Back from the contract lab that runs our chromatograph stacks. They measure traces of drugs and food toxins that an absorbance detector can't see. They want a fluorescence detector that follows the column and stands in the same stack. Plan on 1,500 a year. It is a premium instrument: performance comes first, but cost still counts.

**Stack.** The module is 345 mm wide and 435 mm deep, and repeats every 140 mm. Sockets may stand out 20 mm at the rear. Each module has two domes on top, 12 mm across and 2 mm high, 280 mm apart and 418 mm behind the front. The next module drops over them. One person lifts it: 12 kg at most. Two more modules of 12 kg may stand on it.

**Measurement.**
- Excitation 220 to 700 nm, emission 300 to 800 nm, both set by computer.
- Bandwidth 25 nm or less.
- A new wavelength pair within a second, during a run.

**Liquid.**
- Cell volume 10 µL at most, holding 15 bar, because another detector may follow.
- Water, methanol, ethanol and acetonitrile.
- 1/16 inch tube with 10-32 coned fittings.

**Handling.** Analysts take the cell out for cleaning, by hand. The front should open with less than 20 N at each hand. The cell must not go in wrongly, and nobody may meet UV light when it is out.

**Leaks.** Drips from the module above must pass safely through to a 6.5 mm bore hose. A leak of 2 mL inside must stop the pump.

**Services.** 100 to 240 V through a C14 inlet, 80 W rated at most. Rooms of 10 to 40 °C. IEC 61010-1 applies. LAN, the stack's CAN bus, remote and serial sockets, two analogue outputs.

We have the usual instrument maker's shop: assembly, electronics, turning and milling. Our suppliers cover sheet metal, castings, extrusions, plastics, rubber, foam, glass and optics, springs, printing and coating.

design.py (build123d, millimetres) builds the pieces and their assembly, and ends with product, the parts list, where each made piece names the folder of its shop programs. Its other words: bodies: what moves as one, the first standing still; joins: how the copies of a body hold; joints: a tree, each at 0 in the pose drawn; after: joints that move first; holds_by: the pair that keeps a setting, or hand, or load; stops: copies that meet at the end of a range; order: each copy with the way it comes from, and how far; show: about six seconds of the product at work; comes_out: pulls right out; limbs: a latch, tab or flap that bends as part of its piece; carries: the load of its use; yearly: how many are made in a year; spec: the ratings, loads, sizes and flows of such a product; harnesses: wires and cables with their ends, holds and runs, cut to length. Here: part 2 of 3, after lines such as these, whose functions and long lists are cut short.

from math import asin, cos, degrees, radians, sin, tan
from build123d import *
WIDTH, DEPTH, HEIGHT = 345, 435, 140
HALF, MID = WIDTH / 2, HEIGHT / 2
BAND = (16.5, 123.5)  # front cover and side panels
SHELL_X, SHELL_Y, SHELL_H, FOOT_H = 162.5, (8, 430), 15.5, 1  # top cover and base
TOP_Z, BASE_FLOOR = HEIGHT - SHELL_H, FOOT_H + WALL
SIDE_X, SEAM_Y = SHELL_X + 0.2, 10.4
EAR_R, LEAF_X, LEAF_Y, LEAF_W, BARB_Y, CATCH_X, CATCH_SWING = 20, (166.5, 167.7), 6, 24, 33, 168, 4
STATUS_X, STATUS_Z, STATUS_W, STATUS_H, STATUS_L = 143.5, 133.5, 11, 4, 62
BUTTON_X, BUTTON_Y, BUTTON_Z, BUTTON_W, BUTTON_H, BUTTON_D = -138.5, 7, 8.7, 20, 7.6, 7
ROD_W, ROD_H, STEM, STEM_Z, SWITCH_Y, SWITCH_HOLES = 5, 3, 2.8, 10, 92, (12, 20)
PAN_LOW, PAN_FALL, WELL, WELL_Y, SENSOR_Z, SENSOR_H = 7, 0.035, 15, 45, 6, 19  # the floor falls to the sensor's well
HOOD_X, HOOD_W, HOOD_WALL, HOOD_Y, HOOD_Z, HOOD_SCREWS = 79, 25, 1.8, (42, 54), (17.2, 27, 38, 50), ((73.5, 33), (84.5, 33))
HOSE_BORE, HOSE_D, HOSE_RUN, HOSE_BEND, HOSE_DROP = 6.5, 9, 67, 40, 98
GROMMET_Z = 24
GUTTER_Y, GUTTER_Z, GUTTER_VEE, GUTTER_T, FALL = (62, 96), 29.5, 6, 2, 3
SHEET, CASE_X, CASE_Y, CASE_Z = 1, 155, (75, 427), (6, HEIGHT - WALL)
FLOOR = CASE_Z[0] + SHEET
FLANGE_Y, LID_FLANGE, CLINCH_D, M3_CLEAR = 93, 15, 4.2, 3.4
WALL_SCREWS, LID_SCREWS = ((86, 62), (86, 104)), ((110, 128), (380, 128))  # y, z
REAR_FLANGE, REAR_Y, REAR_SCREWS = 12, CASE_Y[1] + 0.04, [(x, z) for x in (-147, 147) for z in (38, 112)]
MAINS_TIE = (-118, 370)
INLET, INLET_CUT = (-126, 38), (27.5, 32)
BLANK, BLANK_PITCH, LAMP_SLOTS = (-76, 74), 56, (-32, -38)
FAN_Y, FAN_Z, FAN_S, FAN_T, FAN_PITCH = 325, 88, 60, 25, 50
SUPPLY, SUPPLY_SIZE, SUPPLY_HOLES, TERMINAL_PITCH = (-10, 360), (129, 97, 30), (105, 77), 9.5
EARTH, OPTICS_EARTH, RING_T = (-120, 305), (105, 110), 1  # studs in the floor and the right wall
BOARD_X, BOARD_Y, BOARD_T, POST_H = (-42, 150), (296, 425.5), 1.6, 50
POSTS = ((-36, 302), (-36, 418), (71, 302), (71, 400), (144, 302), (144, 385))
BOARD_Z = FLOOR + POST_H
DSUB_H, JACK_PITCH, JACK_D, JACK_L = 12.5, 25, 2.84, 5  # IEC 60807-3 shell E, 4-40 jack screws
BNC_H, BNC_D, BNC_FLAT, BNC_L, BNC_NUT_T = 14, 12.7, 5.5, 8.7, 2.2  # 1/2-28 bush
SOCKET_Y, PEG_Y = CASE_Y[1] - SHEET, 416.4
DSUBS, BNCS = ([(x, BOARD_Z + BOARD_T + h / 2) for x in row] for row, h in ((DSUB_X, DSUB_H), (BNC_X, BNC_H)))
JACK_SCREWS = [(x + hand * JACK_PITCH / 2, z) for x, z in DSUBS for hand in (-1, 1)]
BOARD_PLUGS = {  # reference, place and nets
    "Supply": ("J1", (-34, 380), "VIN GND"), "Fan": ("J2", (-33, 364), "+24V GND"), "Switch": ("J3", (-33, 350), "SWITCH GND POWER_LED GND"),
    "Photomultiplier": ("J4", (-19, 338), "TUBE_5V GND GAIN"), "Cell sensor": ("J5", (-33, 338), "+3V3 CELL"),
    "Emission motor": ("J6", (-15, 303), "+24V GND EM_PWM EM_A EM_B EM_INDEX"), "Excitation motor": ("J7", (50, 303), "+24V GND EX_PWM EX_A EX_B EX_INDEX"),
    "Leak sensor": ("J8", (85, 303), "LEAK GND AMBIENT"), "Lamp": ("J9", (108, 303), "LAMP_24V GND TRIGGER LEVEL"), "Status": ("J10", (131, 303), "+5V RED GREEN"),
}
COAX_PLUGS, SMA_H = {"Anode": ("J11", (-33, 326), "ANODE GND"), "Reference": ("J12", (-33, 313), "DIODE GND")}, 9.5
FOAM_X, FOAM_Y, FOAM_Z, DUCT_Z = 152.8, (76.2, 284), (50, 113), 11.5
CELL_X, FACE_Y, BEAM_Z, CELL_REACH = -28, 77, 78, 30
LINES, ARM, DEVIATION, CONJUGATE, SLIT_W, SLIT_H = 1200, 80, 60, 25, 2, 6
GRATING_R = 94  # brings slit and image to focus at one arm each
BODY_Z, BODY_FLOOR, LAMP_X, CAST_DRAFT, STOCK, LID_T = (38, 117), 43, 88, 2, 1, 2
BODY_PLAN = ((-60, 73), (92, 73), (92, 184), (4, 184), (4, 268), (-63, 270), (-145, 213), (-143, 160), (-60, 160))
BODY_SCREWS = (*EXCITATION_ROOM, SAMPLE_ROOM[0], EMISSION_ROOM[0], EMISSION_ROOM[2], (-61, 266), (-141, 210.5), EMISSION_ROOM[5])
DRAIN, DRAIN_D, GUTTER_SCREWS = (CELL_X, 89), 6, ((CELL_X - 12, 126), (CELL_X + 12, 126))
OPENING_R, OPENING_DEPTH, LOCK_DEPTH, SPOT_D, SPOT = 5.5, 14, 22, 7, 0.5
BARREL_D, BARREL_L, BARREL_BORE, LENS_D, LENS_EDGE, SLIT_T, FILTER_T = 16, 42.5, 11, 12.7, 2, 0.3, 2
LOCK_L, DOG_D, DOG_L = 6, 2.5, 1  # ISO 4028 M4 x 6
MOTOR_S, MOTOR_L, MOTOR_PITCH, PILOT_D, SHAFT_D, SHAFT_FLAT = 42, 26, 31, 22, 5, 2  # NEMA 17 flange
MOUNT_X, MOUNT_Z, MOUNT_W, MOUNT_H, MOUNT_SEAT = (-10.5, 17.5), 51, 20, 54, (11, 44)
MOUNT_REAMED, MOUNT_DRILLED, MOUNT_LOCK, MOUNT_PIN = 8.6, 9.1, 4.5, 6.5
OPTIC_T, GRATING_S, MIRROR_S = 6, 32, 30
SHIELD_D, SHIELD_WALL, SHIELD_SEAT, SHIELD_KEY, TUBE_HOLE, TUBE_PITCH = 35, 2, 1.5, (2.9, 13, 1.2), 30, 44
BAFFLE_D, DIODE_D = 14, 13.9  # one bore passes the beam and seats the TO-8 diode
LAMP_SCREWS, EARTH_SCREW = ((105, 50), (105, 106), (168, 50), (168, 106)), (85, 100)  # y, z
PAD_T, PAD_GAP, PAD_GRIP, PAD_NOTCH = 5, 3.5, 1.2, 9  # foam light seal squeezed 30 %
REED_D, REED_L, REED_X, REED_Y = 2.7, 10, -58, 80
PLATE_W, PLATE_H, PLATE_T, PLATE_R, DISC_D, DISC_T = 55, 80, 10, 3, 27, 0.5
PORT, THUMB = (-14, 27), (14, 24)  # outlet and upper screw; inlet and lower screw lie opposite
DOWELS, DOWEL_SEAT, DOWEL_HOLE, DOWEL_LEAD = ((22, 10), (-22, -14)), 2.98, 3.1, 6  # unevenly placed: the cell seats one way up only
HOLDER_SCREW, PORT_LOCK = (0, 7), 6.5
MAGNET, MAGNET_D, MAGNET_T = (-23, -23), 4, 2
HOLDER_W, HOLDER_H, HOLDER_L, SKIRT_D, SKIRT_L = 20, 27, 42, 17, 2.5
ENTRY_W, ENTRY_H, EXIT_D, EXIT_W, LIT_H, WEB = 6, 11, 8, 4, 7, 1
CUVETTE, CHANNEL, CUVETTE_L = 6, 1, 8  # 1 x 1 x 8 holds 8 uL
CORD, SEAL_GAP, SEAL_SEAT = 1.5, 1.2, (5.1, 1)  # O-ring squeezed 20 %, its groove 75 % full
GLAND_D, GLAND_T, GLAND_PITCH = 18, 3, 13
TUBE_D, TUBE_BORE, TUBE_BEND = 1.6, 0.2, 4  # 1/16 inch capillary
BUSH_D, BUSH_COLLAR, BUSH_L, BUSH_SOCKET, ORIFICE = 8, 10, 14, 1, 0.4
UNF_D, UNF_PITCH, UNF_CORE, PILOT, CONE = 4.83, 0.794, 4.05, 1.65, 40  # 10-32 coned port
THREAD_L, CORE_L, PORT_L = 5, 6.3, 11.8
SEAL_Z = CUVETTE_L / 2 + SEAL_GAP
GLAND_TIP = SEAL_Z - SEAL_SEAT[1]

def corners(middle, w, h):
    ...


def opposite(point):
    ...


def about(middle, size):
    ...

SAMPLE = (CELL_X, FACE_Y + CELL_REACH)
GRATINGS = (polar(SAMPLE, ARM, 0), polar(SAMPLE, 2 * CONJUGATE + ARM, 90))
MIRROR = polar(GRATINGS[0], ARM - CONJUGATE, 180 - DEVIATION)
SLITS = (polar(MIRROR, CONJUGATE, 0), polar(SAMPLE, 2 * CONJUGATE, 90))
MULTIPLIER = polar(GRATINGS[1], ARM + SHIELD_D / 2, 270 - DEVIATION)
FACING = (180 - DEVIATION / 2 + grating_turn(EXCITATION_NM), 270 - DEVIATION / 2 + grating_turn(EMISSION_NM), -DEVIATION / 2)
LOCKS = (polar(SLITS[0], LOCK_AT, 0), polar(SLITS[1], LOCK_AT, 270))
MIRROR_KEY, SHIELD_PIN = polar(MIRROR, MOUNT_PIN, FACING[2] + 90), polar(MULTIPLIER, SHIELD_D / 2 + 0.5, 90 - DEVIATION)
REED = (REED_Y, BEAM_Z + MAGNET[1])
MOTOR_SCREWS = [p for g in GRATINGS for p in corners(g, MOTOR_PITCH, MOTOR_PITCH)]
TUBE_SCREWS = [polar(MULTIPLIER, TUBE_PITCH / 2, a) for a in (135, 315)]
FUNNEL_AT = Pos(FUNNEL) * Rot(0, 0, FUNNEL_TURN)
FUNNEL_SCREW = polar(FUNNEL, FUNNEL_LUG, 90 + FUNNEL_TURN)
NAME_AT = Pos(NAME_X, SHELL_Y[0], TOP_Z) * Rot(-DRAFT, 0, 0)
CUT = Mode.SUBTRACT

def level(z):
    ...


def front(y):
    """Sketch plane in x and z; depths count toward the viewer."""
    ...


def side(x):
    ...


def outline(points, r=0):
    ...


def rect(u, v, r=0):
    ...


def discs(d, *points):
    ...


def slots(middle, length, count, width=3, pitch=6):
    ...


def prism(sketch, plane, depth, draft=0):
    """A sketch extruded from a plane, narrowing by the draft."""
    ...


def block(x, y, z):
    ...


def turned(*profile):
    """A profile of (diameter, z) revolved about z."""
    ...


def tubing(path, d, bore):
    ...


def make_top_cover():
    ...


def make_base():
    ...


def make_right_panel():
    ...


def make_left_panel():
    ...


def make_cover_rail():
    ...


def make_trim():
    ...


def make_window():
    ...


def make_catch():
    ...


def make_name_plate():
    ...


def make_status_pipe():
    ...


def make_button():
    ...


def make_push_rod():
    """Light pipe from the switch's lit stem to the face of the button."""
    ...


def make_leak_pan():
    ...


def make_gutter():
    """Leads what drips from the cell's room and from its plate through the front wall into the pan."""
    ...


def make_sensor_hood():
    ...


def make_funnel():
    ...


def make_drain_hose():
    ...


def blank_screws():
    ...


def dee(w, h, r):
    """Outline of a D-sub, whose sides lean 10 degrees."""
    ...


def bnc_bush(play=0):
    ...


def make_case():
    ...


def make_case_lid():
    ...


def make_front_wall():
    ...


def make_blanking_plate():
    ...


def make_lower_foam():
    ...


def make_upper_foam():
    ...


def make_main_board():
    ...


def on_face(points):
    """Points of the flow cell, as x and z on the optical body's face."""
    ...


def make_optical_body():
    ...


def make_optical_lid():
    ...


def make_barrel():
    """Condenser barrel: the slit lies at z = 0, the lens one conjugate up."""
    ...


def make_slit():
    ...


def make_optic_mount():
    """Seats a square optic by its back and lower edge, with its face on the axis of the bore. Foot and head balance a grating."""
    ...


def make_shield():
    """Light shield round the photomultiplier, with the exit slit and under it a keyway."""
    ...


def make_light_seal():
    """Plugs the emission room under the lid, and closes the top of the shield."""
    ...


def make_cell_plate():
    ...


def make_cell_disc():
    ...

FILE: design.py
def make_cuvette_holder():
    """About the cuvette: light enters through the exit slit at +x, and fluorescence leaves at +y, where a skirt laps the condenser."""
    screws = opposite((0, GLAND_PITCH / 2))
    with BuildPart() as holder:
        add(block(about(0, HOLDER_W), (-CELL_REACH, HOLDER_L - CELL_REACH), about(0, HOLDER_H)))
        Box(CUVETTE + 0.1, CUVETTE + 0.1, HOLDER_H, mode=CUT)
        add(prism(discs(SLIT_W), side(0), -HOLDER_W), mode=CUT)  # to the reference diode
        add(prism(slots((0, 0), LIT_H, 1, SLIT_W), side(0), HOLDER_W), mode=CUT)
        add(prism(slots((0, 0), ENTRY_H, 1, ENTRY_W), side(CUVETTE / 2 + WEB), HOLDER_W), mode=CUT)
        add(prism(slots((0, 0), LIT_H, 1, EXIT_W), front(0), -HOLDER_L), mode=CUT)
        add(prism(discs(EXIT_D), front(CUVETTE / 2 + WEB), -HOLDER_L), mode=CUT)
        add(prism(discs(SKIRT_D), front(HOLDER_L - CELL_REACH), SKIRT_L), mode=CUT)
        for up in (-1, 1):
            for d, depth in ((2.5, 6), (2.05, 7.5)):
                add(prism(discs(d, *screws), level(up * HOLDER_H / 2), -up * depth), mode=CUT)
        for d, depth in ((3, 8), (2.5, 10)):
            add(prism(discs(d, *opposite(HOLDER_SCREW)), front(-CELL_REACH), -depth), mode=CUT)
    return holder.part


def make_cuvette():
    with BuildPart() as cuvette:
        Box(CUVETTE, CUVETTE, CUVETTE_L)
        Box(CHANNEL, CHANNEL, CUVETTE_L, mode=CUT)
    return cuvette.part


def make_gland():
    seat, tip, flange = SEAL_SEAT[0], GLAND_TIP, HOLDER_H / 2
    with BuildPart() as gland:
        add(turned((PILOT, SEAL_Z), (seat, SEAL_Z), (seat, tip), (CUVETTE, tip), (CUVETTE, flange), (GLAND_D, flange), (GLAND_D, flange + GLAND_T), (PILOT, flange + GLAND_T)))
        add(prism(discs(2.9, *opposite((0, GLAND_PITCH / 2))), level(flange), GLAND_T), mode=CUT)
    return gland.part


def make_cell_capillary():  # its end is the inner wall of the O-ring's groove
    x, z = PORT
    with BuildLine() as run:
        FilletPolyline((0, CELL_REACH, GLAND_TIP), (0, CELL_REACH, z), (x / 2, CELL_REACH + x / 2, z), radius=TUBE_BEND)
        FilletPolyline((x / 2, CELL_REACH + x / 2, z), (x, CELL_REACH + x, z), (x, BUSH_L - PLATE_T - BUSH_SOCKET, z), radius=TUBE_BEND)
    return tubing(run.wire(), TUBE_D, TUBE_BORE)


def cone_depth(d):
    """How far below a port's mouth its cone has this diameter."""
    return CORE_L + (UNF_CORE - d) / 2 / tan(radians(CONE / 2))


def make_port():
    """10-32 coned port for 1/16 inch tube, its mouth at z = 0."""
    d, socket = BUSH_D - 0.05, BUSH_SOCKET - BUSH_L
    with BuildPart() as port:
        add(turned((UNF_D, 0), (d - 0.6, 0), (d, -0.6), (d, -PLATE_T), (BUSH_COLLAR, -PLATE_T), (BUSH_COLLAR, -BUSH_L), (PILOT, -BUSH_L),
                   (PILOT, socket), (ORIFICE, socket), (ORIFICE, -PORT_L), (PILOT, -PORT_L), (PILOT, -cone_depth(PILOT)),
                   (UNF_CORE, -CORE_L), (UNF_CORE, -THREAD_L), (UNF_D, -THREAD_L)))
        add(prism(discs(DOG_D + 0.05, (0, -PORT_LOCK)), front(d / 2), DOG_L + 0.2), mode=CUT)  # the lock screw's dog takes the fitting's torque
    return port.part


# ---- Bought parts ----

def make_fitting(finger_tight):
    """10-32 fitting, seated in a port whose mouth is at z = 0."""
    with BuildPart() as fitting:
        add(turned((0, -cone_depth(2)), (2, -cone_depth(2)), (3.8, -cone_depth(3.8)), (3.8, -4), (UNF_D, -4), (UNF_D, 3), (0, 3)))
        with BuildSketch(level(3)):
            if finger_tight:
                Circle(6.5)
                with PolarLocations(6.7, 18):
                    Circle(0.6, mode=CUT)
            else:
                RegularPolygon(6.35 / 2, 6, major_radius=False)
        extrude(amount=9 if finger_tight else 5)
        Hole(TUBE_D / 2 - 0.02)  # the ferrule, in one with its nut, grips the tube
        add(prism(discs(TUBE_D + 0.1), level(-THREAD_L), 20), mode=CUT)
    return fitting.part


def make_waste_tube():
    x, z = PORT
    with BuildLine() as run:
        stub = Line((x, PORT_L - PLATE_T, z), (x, -28, z))
        coil = Pos(-30, -39, -27) * Rot(0, 15, 0) * Plane((0, 0, 0), (0, -1, 0), (1, 0, 0)).location * Edge.make_helix(2.2, 7.9, 19)
        add(coil)
        Spline(stub @ 1, coil @ 0, tangents=(stub % 1, coil % 0))
        Spline(coil @ 1, (-6, -42, -12), (14, -48, -32), tangents=(coil % 1, (0.4, 0, -1)))
    return tubing(run.wire(), TUBE_D, 0.5)


def make_inlet_capillary():
    x, z = opposite(PORT)[1]
    with BuildLine() as run:
        stub = Line((x, PORT_L - PLATE_T, z), (x, -24, z))
        Spline(stub @ 1, (5, -36, -42), (-16, -38, -49), tangents=(stub % 1, (-1, 0, 0)))
    return tubing(run.wire(), TUBE_D, TUBE_BORE)


def make_thumb_screw():
    with BuildPart() as screw:
        add(turned((0, -16), (3, -16), (3, 0), (6, 0), (6, 5), (12, 5), (12, 7.5), (0, 7.5)))
        with BuildSketch(level(5)):
            with PolarLocations(6.1, 24):
                Circle(0.4)
        extrude(amount=2.5, mode=CUT)
    return screw.part


def make_screw(d, length, head, height):
    """Pan head with a cross recess."""
    with BuildPart() as screw:
        add(turned((0, -length), (d, -length), (d, 0), (head, 0), (head, height), (0, height)))
        fillet(screw.edges().sort_by(Axis.Z)[-1], height / 2)
        with BuildSketch(level(height)):
            Rectangle(head / 2, d / 5)
            Rectangle(d / 5, head / 2)
        extrude(amount=-0.6 * height, mode=CUT)
    return screw.part


def make_pin(d, length):
    with BuildPart() as pin:
        add(prism(discs(d), level(0), length))
        chamfer(pin.edges().filter_by(GeomType.CIRCLE), d / 10)
    return pin.part


def make_set_screw(d, length, dog=0):
    with BuildPart() as screw:
        add(prism(discs(d), level(0), dog - length))
        add(prism(discs(DOG_D), level(0), -length))
        with BuildSketch():
            RegularPolygon(d / 4, 6, major_radius=False)
        extrude(amount=-d / 2, mode=CUT)
    return screw.part


def make_hexagon(flats, bore, height):
    with BuildPart() as nut:
        with BuildSketch():
            RegularPolygon(flats / 2, 6, major_radius=False)
            Circle(bore / 2, mode=CUT)
        extrude(amount=height)
    return nut.part


def make_lens():
    edge, crown = LENS_EDGE / 2, 2.4
    with BuildPart() as lens:
        with BuildSketch(Plane.XZ):
            with BuildLine():
                for up in (-1, 1):
                    TangentArc((0, up * crown), (5.4, up * edge), tangent=(1, 0))
                Polyline((5.4, edge), (LENS_D / 2, edge), (LENS_D / 2, -edge), (5.4, -edge))
                Line((0, -crown), (0, crown))
            make_face()
        revolve()
    return lens.part


def make_grating():
    with BuildPart() as grating:
        add(block(about(0, GRATING_S), about(0, GRATING_S), (-OPTIC_T, 3)))
        with Locations((0, 0, GRATING_R)):
            Sphere(GRATING_R, mode=CUT)
    return grating.part


def make_motor():
    with BuildPart() as motor:
        add(prism(rect(about(0, MOTOR_S), about(0, MOTOR_S), 5), level(0), -MOTOR_L))
        add(prism(discs(PILOT_D - 0.04), level(0), 2))
        add(block((-9, 9), (0, MOTOR_S / 2 + 5), about(-MOTOR_L / 2, 7)))  # socket
        add(prism(discs(3, *corners((0, 0), MOTOR_PITCH, MOTOR_PITCH)), level(0), -4.5), mode=CUT)
        add(prism(discs(SHAFT_D + 0.06), level(2), -22), mode=CUT)
    return motor.part


def make_motor_shaft():
    with BuildPart() as shaft:
        add(Pos(0, 0, -20) * make_pin(SHAFT_D, 42))
        add(block((SHAFT_FLAT, SHAFT_D), (-3, 3), (10, 22)), mode=CUT)
    return shaft.part


def make_lamp():
    """Flash lamp module, from its mounting face; the window looks along -x."""
    with BuildPart() as lamp:
        add(prism(rect((92, 180), about(BEAM_Z, 66), 3) - discs(M3_CLEAR, *LAMP_SCREWS), side(0), 3))
        add(block((0, 45), (92, 180), about(BEAM_Z, 44)))
        add(prism(discs(20, (MIRROR[1], BEAM_Z)), side(0), 4), mode=CUT)
    return lamp.part


def make_photomultiplier():
    with BuildPart() as tube:
        add(turned((0, -22), (32, -22), (32, 0), (28.5, 0), (28.5, 72), (0, 72)))
        fillet(tube.edges().sort_by(Axis.Z)[-1], 8)
        with BuildSketch():
            SlotOverall(TUBE_PITCH + 10, 34)
            add(discs(M3_CLEAR, *opposite((TUBE_PITCH / 2, 0))), mode=CUT)
        extrude(amount=-3)
    return tube.part


def make_leak_sensor():
    with BuildPart() as sensor:
        add(block((-7, 7), (0, 3), (6, SENSOR_H)))
        add(Pos(0, 1.5) * turned((0, 0), (1.5, 0), (2.4, 1), (2.4, 6), (0, 6)))
    return sensor.part


def make_switch():
    with BuildPart() as switch:
        add(block((-5, 5), (0, 24), (0, 10)))
        add(block(about(0, STEM + 0.1), (0, 7), about(STEM_Z - FLOOR, STEM + 0.1)), mode=CUT)
        add(prism(discs(3, *[(0, y) for y in SWITCH_HOLES]), level(0), 6), mode=CUT)
    return switch.part


def terminal(k):
    """The supply's terminals, from the back: L, N, earth, minus, minus, plus, plus."""
    return -SUPPLY_SIZE[0] / 2, 41 - k * TERMINAL_PITCH


def make_supply():
    length, width, height = SUPPLY_SIZE
    end = -length / 2
    with BuildPart() as supply:
        add(block((end + 17, -end), about(0, width), (0, height)))
        add(block((end, -end), about(0, width), (0, 5)))
        add(block((end, end + 17), (terminal(6.5)[1], terminal(-0.5)[1]), (0, 20)))
        add(prism(discs(6.5, *[(end + 8, terminal(k)[1]) for k in range(7)]), level(20), -2), mode=CUT)
        add(prism(slots((8, 0), 76, 12, 4, 8), level(height), -1), mode=CUT)
        add(prism(discs(3, *corners((0, 0), *SUPPLY_HOLES)), level(0), 2.5), mode=CUT)
    return supply.part


def coupler(inset):
    """Outline of the IEC 60320 C13/C14 pair."""
    return outline([(x - inset * x / abs(x), 5 + y - inset * y / abs(y)) for x, y in ((-12.3, -8.3), (12.3, -8.3), (12.3, 3.3), (7.3, 8.3), (-7.3, 8.3), (-12.3, 3.3))])


INLET_TABS = {"L": (-7, 3), "N": (7, 3), "PE": (0, 11)}


def make_inlet():
    w, h = INLET_CUT
    with BuildPart() as inlet:
        add(prism(rect(about(0, 31), about(0, 36), 2), level(0), 3))
        add(prism(rect(about(0, w - 0.2), about(0, h - 0.2), 2), level(0), -24))
        add(prism(coupler(0), level(3), -16.5), mode=CUT)
        add(prism(rect((-12, 12), (-14, -6)) - rect((-11.5, 11.5), (-13.5, -6.5)), level(3), -1.5), mode=CUT)  # fuse drawer
        for x, y in INLET_TABS.values():
            add(block(about(x, 0.8), about(y, 6.3), (-32, -24)))
        for hand in (-1, 1):
            add(prism(outline([(hand * (w / 2 - 0.5), -1.05), (hand * (w / 2 + 0.7), -1.05), (hand * (w / 2 - 0.5), -8)]), front(4), 8))
    return inlet.part


def make_mains_plug():
    with BuildPart() as plug:
        add(prism(coupler(0), level(3.5), -17))
        add(prism(rect((-15, 15), (-6, 16), 5), level(3.5), 30, 4))
        add(prism(discs(13, (0, 5)), level(33.5), 16.5, 5))
    return plug.part


def make_dsub(male):
    ears = opposite((JACK_PITCH / 2, 0))
    contacts = discs(1, *[(k * 2.77 / 2, (-1) ** k * 1.42) for k in range(-4, 5)])
    with BuildPart() as dsub:
        add(block(about(0, 30.8), about(0, DSUB_H), (-12.8, 0)))
        add(prism(discs(JACK_D, *ears), level(0), -JACK_L), mode=CUT)
        add(prism(discs(3, *[(x, PEG_Y - SOCKET_Y) for x, _ in ears]), front(-DSUB_H / 2), BOARD_T))
        add(prism(dee(17.2, 9.2, 3) - dee(16.4, 8.4, 2.6) + contacts if male else dee(15.8, 7.9, 2.5) - contacts, level(0), 6))
    return dsub.part


def make_bnc():
    with BuildPart() as bnc:
        add(block(about(0, 14.7), about(0, BNC_H), (-15, 0)))
        add(prism(bnc_bush(), level(0), BNC_L))
        add(turned((0, 0), (9.6, 0), (9.6, 20.6), (8.4, 20.6), (8.4, 12.2), (4.7, 12.2), (4.7, 17.4), (1.4, 17.4), (1.4, 12.2), (0, 12.2)))
        add(prism(discs(2, (0, 16.4)), side(-5.5), 11))
    return bnc.part


def make_fan():
    with BuildPart() as frame:
        with BuildSketch():
            RectangleRounded(FAN_S, FAN_S, 4)
            add([discs(57), discs(4.3, *corners((0, 0), FAN_PITCH, FAN_PITCH))], mode=CUT)
        extrude(amount=FAN_T)
        with BuildSketch(level(FAN_T)):
            Circle(15.5)
            Rectangle(FAN_S, 4)
            Rectangle(4, FAN_S)
        extrude(amount=-3)
        add(prism(discs(6), level(FAN_T), -18))
    return frame.part


def make_fan_rotor():
    with BuildPart() as rotor:
        add(turned((0, 2), (31, 2), (31, 21.5), (6.1, 21.5), (6.1, 7), (0, 7)))
        with Locations((0, 0, 12)), PolarLocations(20.5, 7):
            Box(13, 17, 1, rotation=(50, 0, 0))
    return rotor.part


def at(plane, points, lift=0, flip=False):
    """Places on a plane, with z along its normal, or against it."""
    return [plane.location * Pos(u, v, lift) * Rot(180 * flip, 0, 0) for u, v in points]


def both_sides(x, points, inward=False):
    return at(side(-x), points, flip=not inward) + at(side(x), points, flip=inward)


if __name__ == "__main__":
    upside_down = Pos(0, 0, HEIGHT) * Rot(0, 180, 0)
    halves = (Location(), upside_down)
    cell = Pos(CELL_X, FACE_Y, BEAM_Z)
    ends = (cell, cell * Rot(0, 180, 0))  # outlet, inlet
    sample = Pos(0, CELL_REACH, 0)
    ports = [end * at(front(-PLATE_T), [PORT])[0] for end in ends]
    barrels = (Pos(*SLITS[0], BEAM_Z) * Plane.YZ.location, Pos(*SLITS[1], BEAM_Z) * Plane.XZ.location)
    axes = [Pos(p) * Rot(0, 0, a) for p, a in zip((*GRATINGS, MIRROR), FACING)]
    optics = [axis * Pos(0, 0, BEAM_Z) * Plane.YZ.location for axis in axes]
    inlet = Pos(INLET[0], CASE_Y[1], INLET[1]) * Rot(90, 180, 0)
    fan = at(side(SHEET - CASE_X), [(FAN_Y, FAN_Z)])[0]
    under, inside = level(CASE_Z[0]), front(CASE_Y[0] + SHEET)
    rail, trim, catch, barrel, slit, lens = make_cover_rail(), make_trim(), make_catch(), make_barrel(), make_slit(), make_lens()
    mount, grating, motor, shaft = make_optic_mount(), make_grating(), make_motor(), make_motor_shaft()
    gland, capillary, port, thumb_screw = make_gland(), make_cell_capillary(), make_port(), make_thumb_screw()
    m3 = {length: make_screw(3, length, 5.6, 2.4) for length in (3, 6, 8, 12)}
    tapping, fan_screw, gland_screw = make_screw(2.9, 9.5, 5.5, 2.4), make_screw(4.8, 9.5, 9.1, 3.7), make_screw(2.5, 8, 5, 2.1)
    lock_screw, set_screw, post = make_set_screw(4, LOCK_L, DOG_L), make_set_screw(3, 8), make_hexagon(5.5, 3, POST_H)
    clinch = turned((3, -0.9), (CLINCH_D, -0.9), (CLINCH_D, 0), (6.3, 0), (6.3, 1.5), (3, 1.5))
    grommet = turned((4, -1.5), (11, -1.5), (11, 0), (8, 0), (8, SHEET), (11, SHEET), (11, 2.5), (4, 2.5))
    led = turned((0, 0), (3.8, 0), (3.8, 1), (3, 1), (3, 4.2), (1.4, 5.16), (0, 5.16)) + block(about(0, 3), about(0, 0.5), (-4, 0))
    seal, dowel = Torus(CORD, CORD / 2), make_pin(3, 16)
    earths = at(under, [EARTH]) + at(side(CASE_X), [OPTICS_EARTH], flip=True)
    stud, washer = prism(discs(4), level(0), 12), prism(discs(8) - discs(4.3), level(0), 0.5)
    nut, bnc, bnc_nut = make_hexagon(7, 4, 3.2), make_bnc(), make_hexagon(14.3, BNC_D, BNC_NUT_T)
    jack_screw = make_hexagon(4.75, 2.3, JACK_L) + prism(discs(JACK_D), level(0), -JACK_L)
    sma = turned((0, 0), (6.35, 0), (6.35, SMA_H), (4.6, SMA_H), (4.6, SMA_H - 2), (0, SMA_H - 2)) + block(about(0, 7), about(0, 7), (0, 1.6))
    dsubs, bncs = ([Pos(x, SOCKET_Y, z) * Rot(90, 180, 0) for x, z in row] for row in (DSUBS, BNCS))
    assembly = Compound(children=[
        Location() * make_base(),  # Base-1
        Location() * make_top_cover(),  # Top cover-1
        Location() * make_left_panel(),  # Left panel-1
        Location() * make_right_panel(),  # Right panel-1
        Location() * make_window(),  # Window-1
        *[place * rail for place in halves],  # Cover rail
        *[place * trim for place in halves],  # Trim
        *[place * catch for place in halves],  # Catch
        NAME_AT * make_name_plate(),  # Name plate-1
        Pos(STATUS_X, SHELL_Y[0], STATUS_Z) * make_status_pipe(),  # Status pipe-1
        Pos(BUTTON_X, BUTTON_Y, BUTTON_Z) * make_button(),  # Button-1
        Pos(BUTTON_X, BUTTON_Y, BUTTON_Z) * make_push_rod(),  # Push rod-1
        Pos(BUTTON_X, SWITCH_Y, FLOOR) * make_switch(),  # Switch-1
        Pos(BUTTON_X, SWITCH_Y, STEM_Z) * Box(STEM, 12, STEM),  # Switch stem-1
        Location() * make_leak_pan(),  # Leak pan-1
        Location() * make_sensor_hood(),  # Sensor hood-1
        Pos(HOOD_X, HOOD_Y[0] + HOOD_WALL, SENSOR_Z) * make_leak_sensor(),  # Leak sensor-1
        Location() * make_gutter(),  # Gutter-1
        *[place * m3[8] for place in at(level(BODY_Z[0] - GUTTER_T), GUTTER_SCREWS, flip=True)],  # Gutter screw
        FUNNEL_AT * make_funnel(),  # Funnel-1
        FUNNEL_AT * make_drain_hose(),  # Drain hose-1
        Pos(*FUNNEL_SCREW, TOP_Z - 2) * Rot(180, 0, 0) * tapping,  # Funnel screw-1
        *[place * tapping for place in at(inside, HOOD_SCREWS, flip=True)],  # Hood screw
        at(inside, [(HOOD_X, GROMMET_Z)])[0] * grommet,  # Grommet-1
        at(inside, [(STATUS_X, STATUS_Z)], -1)[0] * led,  # Status LED-1
        Location() * make_case(),  # Case-1
        Location() * make_case_lid(),  # Case lid-1
        Location() * make_front_wall(),  # Front wall-1
        at(front(CASE_Y[1] - SHEET), [BLANK])[0] * make_blanking_plate(),  # Blanking plate-1
        *[place * clinch for place in at(front(CASE_Y[1] - 2 * SHEET), blank_screws())],  # Blank nut
        *[place * m3[6] for place in at(front(CASE_Y[1]), blank_screws(), flip=True)],  # Blank screw
        *[place * clinch for place in both_sides(CASE_X - 2 * SHEET, WALL_SCREWS, True)],  # Wall nut
        *[place * m3[6] for place in both_sides(CASE_X, WALL_SCREWS)],  # Wall screw
        *[place * clinch for place in both_sides(CASE_X - SHEET, LID_SCREWS, True)],  # Lid nut
        *[place * m3[6] for place in both_sides(CASE_X + SHEET, LID_SCREWS)],  # Lid screw
        *[place * clinch for place in at(front(CASE_Y[1] - SHEET), REAR_SCREWS)],  # Rear nut
        *[place * m3[6] for place in at(front(REAR_Y + SHEET), REAR_SCREWS, flip=True)],  # Rear screw
        *[place * m3[6] for place in at(under, [(BUTTON_X, SWITCH_Y + y) for y in SWITCH_HOLES], flip=True)],  # Switch screw
        Pos(*SUPPLY, FLOOR) * make_supply(),  # Power supply-1
        *[place * m3[3] for place in at(under, corners(SUPPLY, *SUPPLY_HOLES), flip=True)],  # Supply screw
        inlet * make_inlet(),  # Mains inlet-1
        inlet * make_mains_plug(),  # Mains plug-1
        *[place * stud for place in earths],  # Earth stud
        *[place * Pos(0, 0, SHEET + RING_T) * washer for place in earths],  # Toothed washer
        *[place * Pos(0, 0, SHEET + RING_T + 0.5) * nut for place in earths],  # Earth nut
        at(side(LAMP_X + RING_T), [EARTH_SCREW])[0] * m3[8],  # Earth screw-1
        fan * make_fan(),  # Fan-1
        fan * make_fan_rotor(),  # Fan rotor-1
        *[place * fan_screw for place in at(side(-CASE_X), corners((FAN_Y, FAN_Z), FAN_PITCH, FAN_PITCH), flip=True)],  # Fan screw
        *[place * post for place in at(level(FLOOR), POSTS)],  # Standoff
        *[place * m3[6] for place in at(under, POSTS, flip=True)],  # Standoff screw
        Pos(0, 0, BOARD_Z) * make_main_board(),  # Main board-1
        *[place * m3[6] for place in at(level(BOARD_Z + BOARD_T), POSTS)],  # Board screw
        dsubs[0] * make_dsub(False),  # Remote socket-1
        dsubs[1] * make_dsub(True),  # Serial plug-1
        *[place * jack_screw for place in at(front(CASE_Y[1]), JACK_SCREWS, flip=True)],  # Jack screw
        *[place * bnc for place in bncs],  # BNC socket
        *[place * Pos(0, 0, SHEET) * bnc_nut for place in bncs],  # BNC nut
        *[Pos(*p, BOARD_Z + BOARD_T) * sma for _, p, _ in COAX_PLUGS.values()],  # SMA socket
        Location() * make_lower_foam(),  # Lower foam-1
        Location() * make_upper_foam(),  # Upper foam-1
        Location() * make_optical_body(),  # Optical body-1
        Pos(0, 0, BODY_Z[1]) * make_optical_lid(),  # Optical lid-1
        *[place * m3[8] for place in at(level(BODY_Z[1] + LID_T), BODY_SCREWS)],  # Optics screw
        Pos(LAMP_X, 0, 0) * make_lamp(),  # Flash lamp-1
        *[place * m3[8] for place in at(side(LAMP_X + 3), LAMP_SCREWS)],  # Lamp screw
        *[place * barrel for place in barrels],  # Barrel
        *[place * slit for place in barrels],  # Slit
        *[place * Pos(0, 0, CONJUGATE) * lens for place in barrels],  # Lens
        barrels[1] * prism(discs(LENS_D), level(0), -FILTER_T),  # Filter-1
        *[place * lock_screw for place in at(level(BEAM_Z + BARREL_D / 2 + LOCK_L - DOG_L - 0.02), LOCKS)],  # Barrel screw
        *[Pos(*p, BODY_Z[0]) * motor for p in GRATINGS],  # Motor
        *[axis * Pos(0, 0, BODY_Z[0]) * shaft for axis in axes[:2]],  # Motor shaft
        *[place * m3[8] for place in at(level(BODY_FLOOR - SPOT), MOTOR_SCREWS)],  # Motor screw
        Pos(*MIRROR, BODY_Z[0]) * make_pin(SHAFT_D, 22),  # Mirror pin-1
        Pos(*MIRROR_KEY, BODY_Z[0]) * make_pin(3, 20),  # Mirror dowel-1
        Pos(*SHIELD_PIN, BODY_Z[0]) * make_pin(3, 8),  # Shield pin-1
        *[axis * Pos(0, 0, MOUNT_Z) * mount for axis in axes],  # Optic mount
        *[axis * at(side(r + 8), [(0, MOUNT_Z + MOUNT_LOCK)])[0] * set_screw for axis, r in zip(axes, (SHAFT_FLAT, SHAFT_FLAT, SHAFT_D / 2))],  # Mount screw
        *[place * grating for place in optics[:2]],  # Grating
        optics[2] * block(about(0, MIRROR_S), (-GRATING_S / 2, MIRROR_S - GRATING_S / 2), (-OPTIC_T, 0)),  # Mirror-1
        Pos(*MULTIPLIER, BEAM_Z) * Rot(0, 0, 90 - DEVIATION) * make_shield(),  # Shield-1
        Pos(0, 0, BODY_Z[1] - PAD_T) * make_light_seal(),  # Light seal-1
        Pos(*MULTIPLIER, BODY_Z[0]) * Rot(0, 0, 135) * make_photomultiplier(),
        *[place * m3[8] for place in at(level(BODY_Z[0] - 3), TUBE_SCREWS, flip=True)],  # Socket screw
        Pos(BODY_PLAN[0][0], SAMPLE[1], BEAM_Z) * Plane.YZ.location * prism(discs(DIODE_D), level(0), 6),  # Reference diode-1
        at(side(REED_X), [REED])[0] * prism(discs(REED_D), level(0), REED_L),  # Cell sensor-1
        cell * at(front(-0.2), [MAGNET])[0] * prism(discs(MAGNET_D), level(0), MAGNET_T),  # Cell magnet-1
        cell * make_cell_plate(),  # Cell plate-1
        cell * front(DISC_T - PLATE_T).location * make_cell_disc(),  # Cell disc-1
        cell * sample * make_cuvette_holder(),  # Cuvette holder-1
        cell * sample * make_cuvette(),  # Cuvette-1
        *[end * Pos(0, CELL_REACH, SEAL_Z - SEAL_GAP / 2) * seal for end in ends],  # Seal
        *[end * sample * gland for end in ends],  # Gland
        *[end * Pos(0, y, HOLDER_H / 2 + GLAND_T) * gland_screw for end in ends for y in about(CELL_REACH, GLAND_PITCH)],  # Gland screw
        *[end * capillary for end in ends],  # Cell capillary
        *[place * port for place in ports],  # Port
        *[end * at(front(4 - PLATE_T), [HOLDER_SCREW])[0] * m3[12] for end in ends],  # Holder screw
        *[end * Pos(PORT[0], PORT_LOCK - PLATE_T, PORT[1] + BUSH_D / 2 + LOCK_L - DOG_L - 0.03) * lock_screw for end in ends],  # Port screw
        *[cell * place * dowel for place in at(front(10), DOWELS)],  # Dowel
        *[end * at(front(-PLATE_T), [THUMB])[0] * thumb_screw for end in ends],  # Thumb screw
        ports[0] * make_fitting(True),  # Outlet fitting-1
        ports[1] * make_fitting(False),  # Inlet fitting-1
        cell * make_waste_tube(),  # Waste tube-1
        cell * make_inlet_capillary(),  # Inlet capillary-1
    ])


def copies(name, count):
    return [f"{name}-{k + 1}" for k in range(count)]


def put(names, way, travel=30):
    return {"put": [names] if isinstance(names, str) else names, "from": way, "travel": travel}


def group(name, first, *steps):
    return {"group": name, "steps": [{"put": [first]}, *steps]}


def thread(start, end, d=3, pitch=0.5, male=False):
    return {"male": male, "d": d, "pitch": pitch, "from": start, "to": end}


def unit(name, material, finish, grams, **more):
    return {"bought": name, "material": material, "finish": finish, "grams": grams, **more}


UP, DOWN, FORE, AFT, LEFT, RIGHT = (0, 0, 1), (0, 0, -1), (0, -1, 0), (0, 1, 0), (-1, 0, 0), (1, 0, 0)
WHITE, BLACK = "#ececef plastic", "black paint"
MADE = {
    "Base": ("PC-ABS V0", WHITE), "Top cover": ("PC-ABS V0", WHITE), "Left panel": ("PC-ABS V0", WHITE), "Right panel": ("PC-ABS V0", WHITE),
    "Cover rail": ("PC-ABS V0", WHITE), "Name plate": ("PC-ABS V0", WHITE), "Button": ("PC-ABS V0", WHITE),
    "Window": ("PC", "#141a22 plastic"),  # see-through, smoked almost black
    "Trim": ("ABS", "chrome"), "Catch": ("PC", "dark grey plastic"),
    "Status pipe": ("PC", "#2a2c28 plastic"), "Push rod": ("PC", "#35e060 plastic"),
    "Leak pan": ("PP", WHITE), "Sensor hood": ("PBT-GF30", WHITE), "Funnel": ("PP", "#c9ccc8 plastic"), "Gutter": ("PBT-GF30", "black plastic"),
    "Case": ("stainless steel 430", "stainless steel"), "Case lid": ("stainless steel 430", "stainless steel"),
    "Front wall": ("stainless steel 430", "stainless steel"), "Blanking plate": ("stainless steel 430", "stainless steel"),
    "Lower foam": ("foam", "black plastic"), "Upper foam": ("foam", "black plastic"),  # expanded polypropylene
    "Light seal": ("foam", "black rubber"), "Main board": ("FR4", "green plastic"),
    "Optical body": ("aluminium A356", BLACK), "Optical lid": ("aluminium 5052-H32", "black anodised aluminium"),
    "Barrel": ("aluminium 6061-T6", "black anodised aluminium"), "Slit": ("stainless steel 304", "stainless steel"),
    "Optic mount": ("aluminium 6063-T6", "black anodised aluminium"), "Shield": ("aluminium 6063-T6", "black anodised aluminium"),
    "Cell plate": ("aluminium 6061-T6", "black anodised aluminium"), "Cell disc": ("aluminium 5052-H32", "aluminium"),
    "Cuvette holder": ("aluminium 6061-T6", "black anodised aluminium"), "Cuvette": ("quartz glass", "clear"),
    "Gland": ("stainless steel 316", "stainless steel"), "Cell capillary": ("stainless steel 316", "stainless steel"),
    "Port": ("stainless steel 316", "stainless steel"),
}
STANDARD = {
    "ISO7045 M3x3": ["Supply screw"],  # no more than 2 mm may enter the supply
    "ISO7045 M3x6": ["Blank screw", "Wall screw", "Lid screw", "Rear screw", "Switch screw", "Standoff screw", "Board screw"],
    "ISO7045 M3x8": ["Optics screw", "Lamp screw", "Motor screw", "Socket screw", "Earth screw", "Gutter screw"],
    "ISO7045 M3x12": ["Holder screw"], "ISO7045 M2.5x8": ["Gland screw"], "ISO4026 M3x8": ["Mount screw"], "MAGNET 4x2": ["Cell magnet"],
    "TAPPING 2.9x9.5": ["Funnel screw", "Hood screw"], "TAPPING 4.8x9.5": ["Fan screw"], "ISO4032 M4": ["Earth nut"],
    "ISO2338 5x22": ["Mirror pin"], "ISO2338 3x20": ["Mirror dowel"], "ISO2338 3x16": ["Dowel"], "ISO2338 3x8": ["Shield pin"],
}
MOTOR = "flat brushless servo motor 24 V 8 W with driver and 4096-line encoder, 42 x 42 x 26, D shaft 5"
FAN = "axial fan 60 x 60 x 25, 24 V 2 W, 38 m3/h"
SWITCH = "latching push switch with green lit stem, 50 V 0.5 A, 2.5 mm, 3 N"
FITTING_THREAD = [thread((0, 0, 3), (0, 0, -4), UNF_D, UNF_PITCH, True)]
UNITS = {
    "Motor": unit(MOTOR, "steel", "blackened steel", 150, threads=[thread((*p, 0), (*p, -4.5)) for p in corners((0, 0), MOTOR_PITCH, MOTOR_PITCH)]),
    "Motor shaft": unit(MOTOR, "steel", "steel", 6),
    "Fan": unit(FAN, "PBT-GF30", "black plastic", 38), "Fan rotor": unit(FAN, "PBT-GF30", "dark grey plastic", 26),
    "Switch": unit(SWITCH, "PA6", "black plastic", 5, threads=[thread((0, y, 0), (0, y, 6)) for y in SWITCH_HOLES]),
    "Switch stem": unit(SWITCH, "PC", "#35e060 plastic", 0.2),
    "Power supply": unit("enclosed power supply 24 V 108 W, 4.5 A, 129 x 97 x 30", "aluminium", "aluminium", 340,
                         threads=[thread((*p, 0), (*p, 2)) for p in corners((0, 0), *SUPPLY_HOLES)]),
    "Mains inlet": unit("IEC appliance inlet C14, 10 A, with fuse, snap-in, 1 mm panel", "PA6", "black plastic", 17),  # fuse 5 x 20, T 3.15 A
    "Mains plug": unit("C13 connector of a mains cord, 10 A 250 V", "PVC", "grey plastic", 35),
    **{name: unit(f"D-sub 9 {kind}, right angle, for boards, with 4-40 inserts", "PBT-GF30", "nickel", 9,
                  threads=[thread((x, 0, 0), (x, 0, -JACK_L), JACK_D, 25.4 / 40) for x in about(0, JACK_PITCH)])
       for name, kind in (("Remote socket", "socket"), ("Serial plug", "plug"))},
    "Jack screw": unit("D-sub jack screw 4-40, hexagon 4.75 x 5", "brass", "nickel", 0.9, threads=[thread((0, 0, 0), (0, 0, -JACK_L), JACK_D, 25.4 / 40, True)]),
    "BNC socket": unit("BNC socket 50 ohm, right angle, for boards, with 1/2-28 bush", "PBT-GF30", "nickel", 9,
                       threads=[thread((0, 0, 0), (0, 0, BNC_L), BNC_D, 25.4 / 28, True)]),
    "BNC nut": unit("panel nut 1/2-28, 14.3 across flats", "brass", "nickel", 1, threads=[thread((0, 0, 0), (0, 0, BNC_NUT_T), BNC_D, 25.4 / 28)]),
    "SMA socket": unit("SMA socket 50 ohm, upright, for boards", "brass", "brass", 1.8),
    "Standoff": unit("hexagon standoff M3 x 50, tapped at both ends", "brass", "nickel", 8, threads=[thread((0, 0, 0), (0, 0, POST_H))]),
    **{name: unit("set screw with dog point ISO 4028 M4 x 6", "stainless steel 304", "stainless steel", 0.4,
                  threads=[thread((0, 0, 0), (0, 0, DOG_L - LOCK_L), 4, 0.7, True)]) for name in ("Barrel screw", "Port screw")},
    "Status LED": unit("red and green LED 3 mm, common anode, 20 mA, with leads", "PC", "clear", 0.2),  # both together give yellow
    "Cell sensor": unit("reed sensor 2.7 x 10 with leads, normally open, 30 V 0.25 A", "PBT-GF30", "black plastic", 0.15),
    "Toothed washer": unit("toothed lock washer DIN 6797 A 4.3", "steel", "steel", 0.1),
    "Grommet": unit("rubber grommet, bore 4, hole 8, panel 1", "rubber", "black rubber", 0.4),
    "Flash lamp": unit("xenon flash lamp module 24 V 20 W with trigger socket", "aluminium", "aluminium", 400),
    "Lens": unit("fused silica biconvex lens 12.7 mm, f 12.5", "quartz glass", "clear", 1),
    "Filter": unit("cut-off filter 280 nm, 12.7 x 2", "glass", "clear", 0.6),
    "Grating": unit(f"aberration-corrected concave holographic grating 32 x 32, {LINES} lines/mm along an edge, R {GRATING_R}", "glass", "chrome", 17.7),
    "Mirror": unit("plane mirror 30 x 30 x 6, UV aluminium", "glass", "chrome", 13.5),
    "Photomultiplier": unit("side-on photomultiplier 28 mm on a socket with 5 V high-voltage converter, 0.3 W", "glass", "dark grey plastic", 95),

    "Reference diode": unit("UV photodiode TO-8 with quartz diffuser and coaxial lead", "steel", "nickel", 3),
    "Leak sensor": unit("leak probe with a wetted and an ambient NTC thermistor, with leads", "FR4", "#7a4a38 plastic", 1.5),
    "Drain hose": unit("corrugated drain hose, bore 6.5", "PP", "#d8dad6 plastic", 3, tube=HOSE_D, flexible=True),
    # Self-clinching fasteners of the hardened kind for stainless sheet
    **{name: {"bought": "CLINCH M3", "material": "stainless steel 17-4PH"} for name in ("Blank nut", "Wall nut", "Lid nut", "Rear nut")},
    "Earth stud": {"bought": "STUD M4x12", "material": "stainless steel 17-4PH"},
    "Seal": {"bought": "ORING 1.5x1.5", "material": "rubber FFKM"},
    "Thumb screw": unit("knurled thumb screw M3 x 16, with collar, head 12 x 7.5", "stainless steel 303", "stainless steel", 4,
                        threads=[thread((0, 0, 0), (0, 0, -16), male=True)]),
    "Outlet fitting": unit("finger-tight fitting 10-32 for 1/16 inch tube", "PEEK", "#b5a792 plastic", 1.6, threads=FITTING_THREAD),
    "Inlet fitting": unit("male nut 10-32 with ferrule for 1/16 inch tube", "stainless steel 316", "stainless steel", 2.4, threads=FITTING_THREAD),
    "Waste tube": unit("PTFE tubing 1/16 inch x 0.5", "PTFE", "#dbe8f2 plastic", 2.5, tube=TUBE_D, flexible=True),
    "Inlet capillary": unit("stainless capillary 1/16 inch x 0.2", "stainless steel 316", "stainless steel", 1.2),
}
PIECES = {name: {"folder": name.lower().replace(" ", "_"), "material": material, "finish": finish} for name, (material, finish) in MADE.items()}
PIECES |= {name: {"bought": standard} for standard, names in STANDARD.items() for name in names} | UNITS

COVER_OFF, THUMB_TURNS, FITTING_TURNS = 120, 13 * 360, 5 * 360
CELL_FRONT = FACE_Y - PLATE_T
THUMB_AT, PORT_AT = ([(x, CELL_FRONT, z) for x, z in on_face(opposite(p))] for p in (THUMB, PORT))
BUTTON_AT = (BUTTON_X, BUTTON_Y, BUTTON_Z)
SOCKETS = ["Remote socket-1", "Serial plug-1", *copies("BNC socket", 2), *copies("SMA socket", 2)]


def lead(name, on, by, start, out, *way, tape=None, wire="AWG26", amps=0.1, after="@wall", **plug):
    """Wires from a unit to its plug on the main board, led by points; the longer ones are taped down once."""
    ref, _, nets = BOARD_PLUGS[name]
    colours = ("red", "black", "yellow", "white", "blue", "orange")
    return {"name": name, "after": after,
            "ends": {"unit": {"on": on, "by": by, "at": start, "out": out},
                     "board": {"board": "Main board-1", "ref": ref, "keyed": "by label", "after": "@wall", **plug}},
            "holds": {"tape": {"by": "tape", "on": tape[0], "at": tape[1], "along": AFT, "after": "@wall"}} if tape else {},
            "runs": [{"via": ["unit", *way, "board"], "cover": "twisted"}],
            "wires": [[net, f"unit.{k}", f"board.{k}", f"{wire} {colour}", amps if k < 3 else 0.02] for k, (net, colour) in enumerate(zip(nets.split(), colours), 1)]}


def coax(name, socket, on, start, out, *way, tape):
    """A detector's screened lead, to its SMA socket on the main board."""
    return {"name": name, "after": "@wall",
            "ends": {"unit": {"on": on, "by": "lead", "at": start, "out": out},
                     "board": {"on": socket, "by": "SMA", "at": (*COAX_PLUGS[name][1], BOARD_Z + BOARD_T + SMA_H), "out": UP, "keyed": "by label"}},
            "holds": {"tape": {"by": "tape", "on": tape[0], "at": tape[1], "along": AFT}},
            "runs": [["unit", *way, "board"]], "cables": [{"kind": "RG178 coax", "d": 1.8, "from": "unit", "to": "board"}]}


def in_duct(x, y, d):
    return "Lower foam-1", (x, y, DUCT_Z + d / 2)


def supply_end(k):
    x, y = terminal(k)
    return {"on": "Power supply-1", "by": "ferrule", "at": (SUPPLY[0] + x, SUPPLY[1] + y, FLOOR + 14), "out": LEFT, "row": FORE, "pitch": TERMINAL_PITCH}


def inlet_end(tab):
    return {"on": "Mains inlet-1", "by": "spade 6.3", "at": (INLET[0], CASE_Y[1] - 32, INLET[1] + INLET_TABS[tab][1]), "out": FORE, "row": LEFT, "pitch": 14}


HARNESSES = [
    {"name": "Mains", "after": "Supply screw-1", "ends": {"inlet": inlet_end("L"), "supply": supply_end(0.5)},
     "holds": {"tie": {"tie": "Case-1", "at": (*MAINS_TIE, FLOOR + 2.7), "along": AFT}},
     "runs": [{"via": ["inlet", 75, (-123, 350, 26), "tie", 55, "supply"], "cover": "sleeve"}],
     "wires": [["L", "inlet.1", "supply.1", "0.75 mm2 brown", 1], ["N", "inlet.2", "supply.2", "0.75 mm2 blue", 1]]},
    {"name": "Earth", "after": "Supply screw-1",
     "ends": {"inlet": inlet_end("PE"), "stud": {"on": "Earth stud-1", "by": "ring M4", "at": (*EARTH, FLOOR), "out": AFT, "row": UP}, "supply": supply_end(2)},
     "runs": [["inlet", 90, "stud"], ["stud", 92, "supply"]],
     "wires": [["PE", "inlet.1", "stud.1", "0.75 mm2 green-yellow"], ["PE", "stud.1", "supply.1", "0.75 mm2 green-yellow"]]},
    {"name": "Optics earth", "after": "@optical unit",
     "ends": {"body": {"on": "Earth screw-1", "by": "ring M3", "at": (LAMP_X, *EARTH_SCREW), "out": DOWN, "row": RIGHT},
              "stud": {"on": "Earth stud-2", "by": "ring M4", "at": (CASE_X - SHEET, *OPTICS_EARTH), "out": DOWN, "row": LEFT}},
     "runs": [["body", 110, (130, 85, 66), "stud"]], "wires": [["PE", "body.1", "stud.1", "0.75 mm2 green-yellow"]]},
    {"name": "24 V", "after": "Board screw-1", "ends": {"supply": supply_end(4.5), "board": {"board": "Main board-1", "ref": BOARD_PLUGS["Supply"][0]}},
     "runs": [{"via": ["supply", 135, (-95, 362, 45), (-55, 380, 90), "board"], "cover": "sleeve"}],
     "wires": [["GND", "supply.1", "board.2", "AWG20 black", 2], ["VIN", "supply.2", "board.1", "AWG20 red", 2]]},
    lead("Fan", "Fan-1", "lead", (FAN_T - 5 - CASE_X, FAN_Y + FAN_S / 2, FAN_Z), AFT, 135),
    lead("Switch", "Switch-1", "lead", (BUTTON_X, SWITCH_Y + 24, FLOOR + 7), AFT, 148, "tape", 190, (-110, 305, 50), (-55, 342, 92), tape=in_duct(-139, 260, 3)),
    lead("Photomultiplier", "Photomultiplier-1", "lead", (MULTIPLIER[0], MULTIPLIER[1] + 16, 24), AFT, 60, "tape", 200, (-95, 298, 50), (-45, 332, 104), tape=in_duct(-114, 260, 2.8)),
    coax("Anode", "SMA socket-1", "Photomultiplier-1", (MULTIPLIER[0], MULTIPLIER[1] + 16, 30), AFT, 65, "tape", 180, (-82, 298, 50), (-50, 320, 98), tape=in_duct(-105, 262, 1.8)),
    coax("Reference", "SMA socket-2", "Reference diode-1", (BODY_PLAN[0][0], SAMPLE[1], BEAM_Z), LEFT, 205, (-88, 120, 50), (-87, 165, 22), "tape", 165, (-72, 292, 40), (-50, 306, 96), tape=in_duct(-87, 262, 1.8)),
    lead("Cell sensor", "Cell sensor-1", "lead", (REED_X, *REED), LEFT, 235, (-95, 90, 45), (-132, 165, 16), "tape", 175, (-102, 300, 50), (-52, 334, 88), tape=in_duct(-127, 260, 2.4)),
    lead("Emission motor", "Motor-2", "JST PH 6", (GRATINGS[1][0], GRATINGS[1][1] + 26, BODY_Z[0] - MOTOR_L / 2), AFT, 82, (-20, 284, 70), amps=0.35),
    lead("Excitation motor", "Motor-1", "JST PH 6", (GRATINGS[0][0], GRATINGS[0][1] + 26, BODY_Z[0] - MOTOR_L / 2), AFT, 80, "tape", 135, (50, 275, 75), tape=in_duct(52, 210, 3.5), amps=0.35,
         after="@lid"),  # plugged on the bench: the socket lies under the optical body
    lead("Leak sensor", "Leak sensor-1", "lead", (HOOD_X, HOOD_Y[0] + HOOD_WALL + 3, 22), AFT, 160, (HOOD_X, CASE_Y[0], GROMMET_Z), "tape", 140, (85, 275, 75), tape=in_duct(85, 200, 2.4),
         fitted_in_place=True),
    lead("Lamp", "Flash lamp-1", "JST XH 4", (LAMP_X + 22, 180, BEAM_Z), AFT, 140, wire="AWG22", amps=0.9),
    lead("Status", "Status LED-1", "lead", (STATUS_X, CASE_Y[0] + 6, STATUS_Z), AFT, 115, "tape", 145, tape=("Case-1", (CASE_X - 2.2, 190, 115))),
    {"name": "Mains cord", "ends": {"plug": {"on": "Mains inlet-1", "drawn": "Mains plug-1", "by": "C13", "at": (INLET[0], CASE_Y[1] + 50, INLET[1] + 5), "out": AFT},
                                    "wall": {"by": "open", "at": (-385, 718, 4), "out": (0.9, -0.4, 0)}},  # ends in a wall plug
     "runs": [["plug", 375, (-173, 547, 38), (-277, 660, 25), "wall"]],
     "cables": [{"kind": "3x0.75 grey mains cord", "d": 7, "from": "plug", "to": "wall", "amps": 1}]},
]

product = {
    "name": "HPLC fluorescence detector with 8 uL flow cell",
    "yearly": 1500,
    "pieces": PIECES,
    "bodies": {
        "frame": ["Base-1"],
        "cover": ["Window-1", *copies("Cover rail", 2), *copies("Trim", 2), *copies("Catch", 2)],
        "button": ["Button-1", "Push rod-1", "Switch stem-1"],
        **{name: [f"{piece}-{k}" for piece in ("Motor shaft", "Optic mount", "Mount screw", "Grating")] for k, name in ((1, "excitation"), (2, "emission"))},
        "fan": ["Fan rotor-1"],
        "cell": ["Cell plate-1", "Cell disc-1", "Cuvette holder-1", "Cuvette-1", "Cell magnet-1", *copies("Gland screw", 4),
                 *[copy for piece in ("Seal", "Gland", "Cell capillary", "Port", "Port screw", "Holder screw", "Dowel") for copy in copies(piece, 2)]],
        "upper screw": ["Thumb screw-1"], "lower screw": ["Thumb screw-2"], "outlet": ["Outlet fitting-1"], "inlet": ["Inlet fitting-1"],
        "outlet tube": ["Waste tube-1"], "inlet tube": ["Inlet capillary-1"],
    },
    "joins": [
        *[[panel, tray, "snap"] for panel in ("Left panel-1", "Right panel-1") for tray in ("Base-1", "Top cover-1")],
        *[[copy, "Window-1", "glue"] for piece in ("Cover rail", "Trim", "Catch") for copy in copies(piece, 2)],
        ["Name plate-1", "Top cover-1", "glue"], ["Status pipe-1", "Top cover-1", "glue"], ["Status LED-1", "Front wall-1", "glue"],
        ["Button-1", "Push rod-1", "glue"], ["Push rod-1", "Switch stem-1", "press"],
        ["Leak sensor-1", "Sensor hood-1", "glue"],  # its tip hangs in the well, 2 below the spout's overflow
        ["Drain hose-1", "Funnel-1", "press"], ["Leak pan-1", "Base-1", "snap"],
        *[[nut, "Blanking plate-1", "press"] for nut in copies("Blank nut", 2)],
        *[[nut, "Front wall-1", "press"] for nut in copies("Wall nut", 4)],
        *[[nut, "Case-1", "press"] for nut in copies("Lid nut", 4) + copies("Rear nut", 4) + copies("Earth stud", 2)],
        *[[socket, "Main board-1", "solder"] for socket in SOCKETS],
        ["Mains inlet-1", "Case-1", "snap"], ["Mains plug-1", "Mains inlet-1", "press"],  # the plug holds by its contact springs
        *[[f"{piece}-{k}", f"Barrel-{k}", "glue"] for piece in ("Lens", "Slit") for k in (1, 2)], ["Filter-1", "Barrel-2", "glue"],
        *[[optic, f"Optic mount-{k + 1}", "glue"] for k, optic in enumerate(("Grating-1", "Grating-2", "Mirror-1"))],
        *[[pin, "Optical body-1", "press"] for pin in ("Mirror pin-1", "Mirror dowel-1", "Shield pin-1")],
        *[[copy, "Optical body-1", "glue"] for copy in ("Shield-1", "Reference diode-1", "Cell sensor-1")],
        *[[f"Cell capillary-{k}", f"{piece}-{k}", "weld"] for piece in ("Gland", "Port") for k in (1, 2)],  # by laser, without filler
        *[[dowel, "Cell plate-1", "press"] for dowel in copies("Dowel", 2)],
        ["Cell magnet-1", "Cell plate-1", "glue"],
        ["Cell disc-1", "Cell plate-1", "glue"], ["Light seal-1", "Optical lid-1", "glue"],  # self-adhesive; the disc lifts at its notches
        *[[f"Mount screw-{k}", f"Optic mount-{k}", "glue"] for k in (1, 2, 3)],  # thread lock
        *[[screw, "Optical body-1", "glue"] for screw in copies("Barrel screw", 2)],  # thread lock
        *[[screw, f"Motor-{k // 4 + 1}", "glue"] for k, screw in enumerate(copies("Motor screw", 8))],  # thread lock
    ],
    "limbs": [{"name": name, "of": of, "box": [(SIDE_X, LEAF_Y + 2, BAND[0]), (HALF + 1, BARB_Y + 5, BAND[1])],
               "at": (hand * sum(LEAF_X) / 2, LEAF_Y + 2, MID), "axis": (0, 0, hand), "range": [0, CATCH_SWING]}
              for name, of, hand in (("right catch", "Catch-1", 1), ("left catch", "Catch-2", -1))],
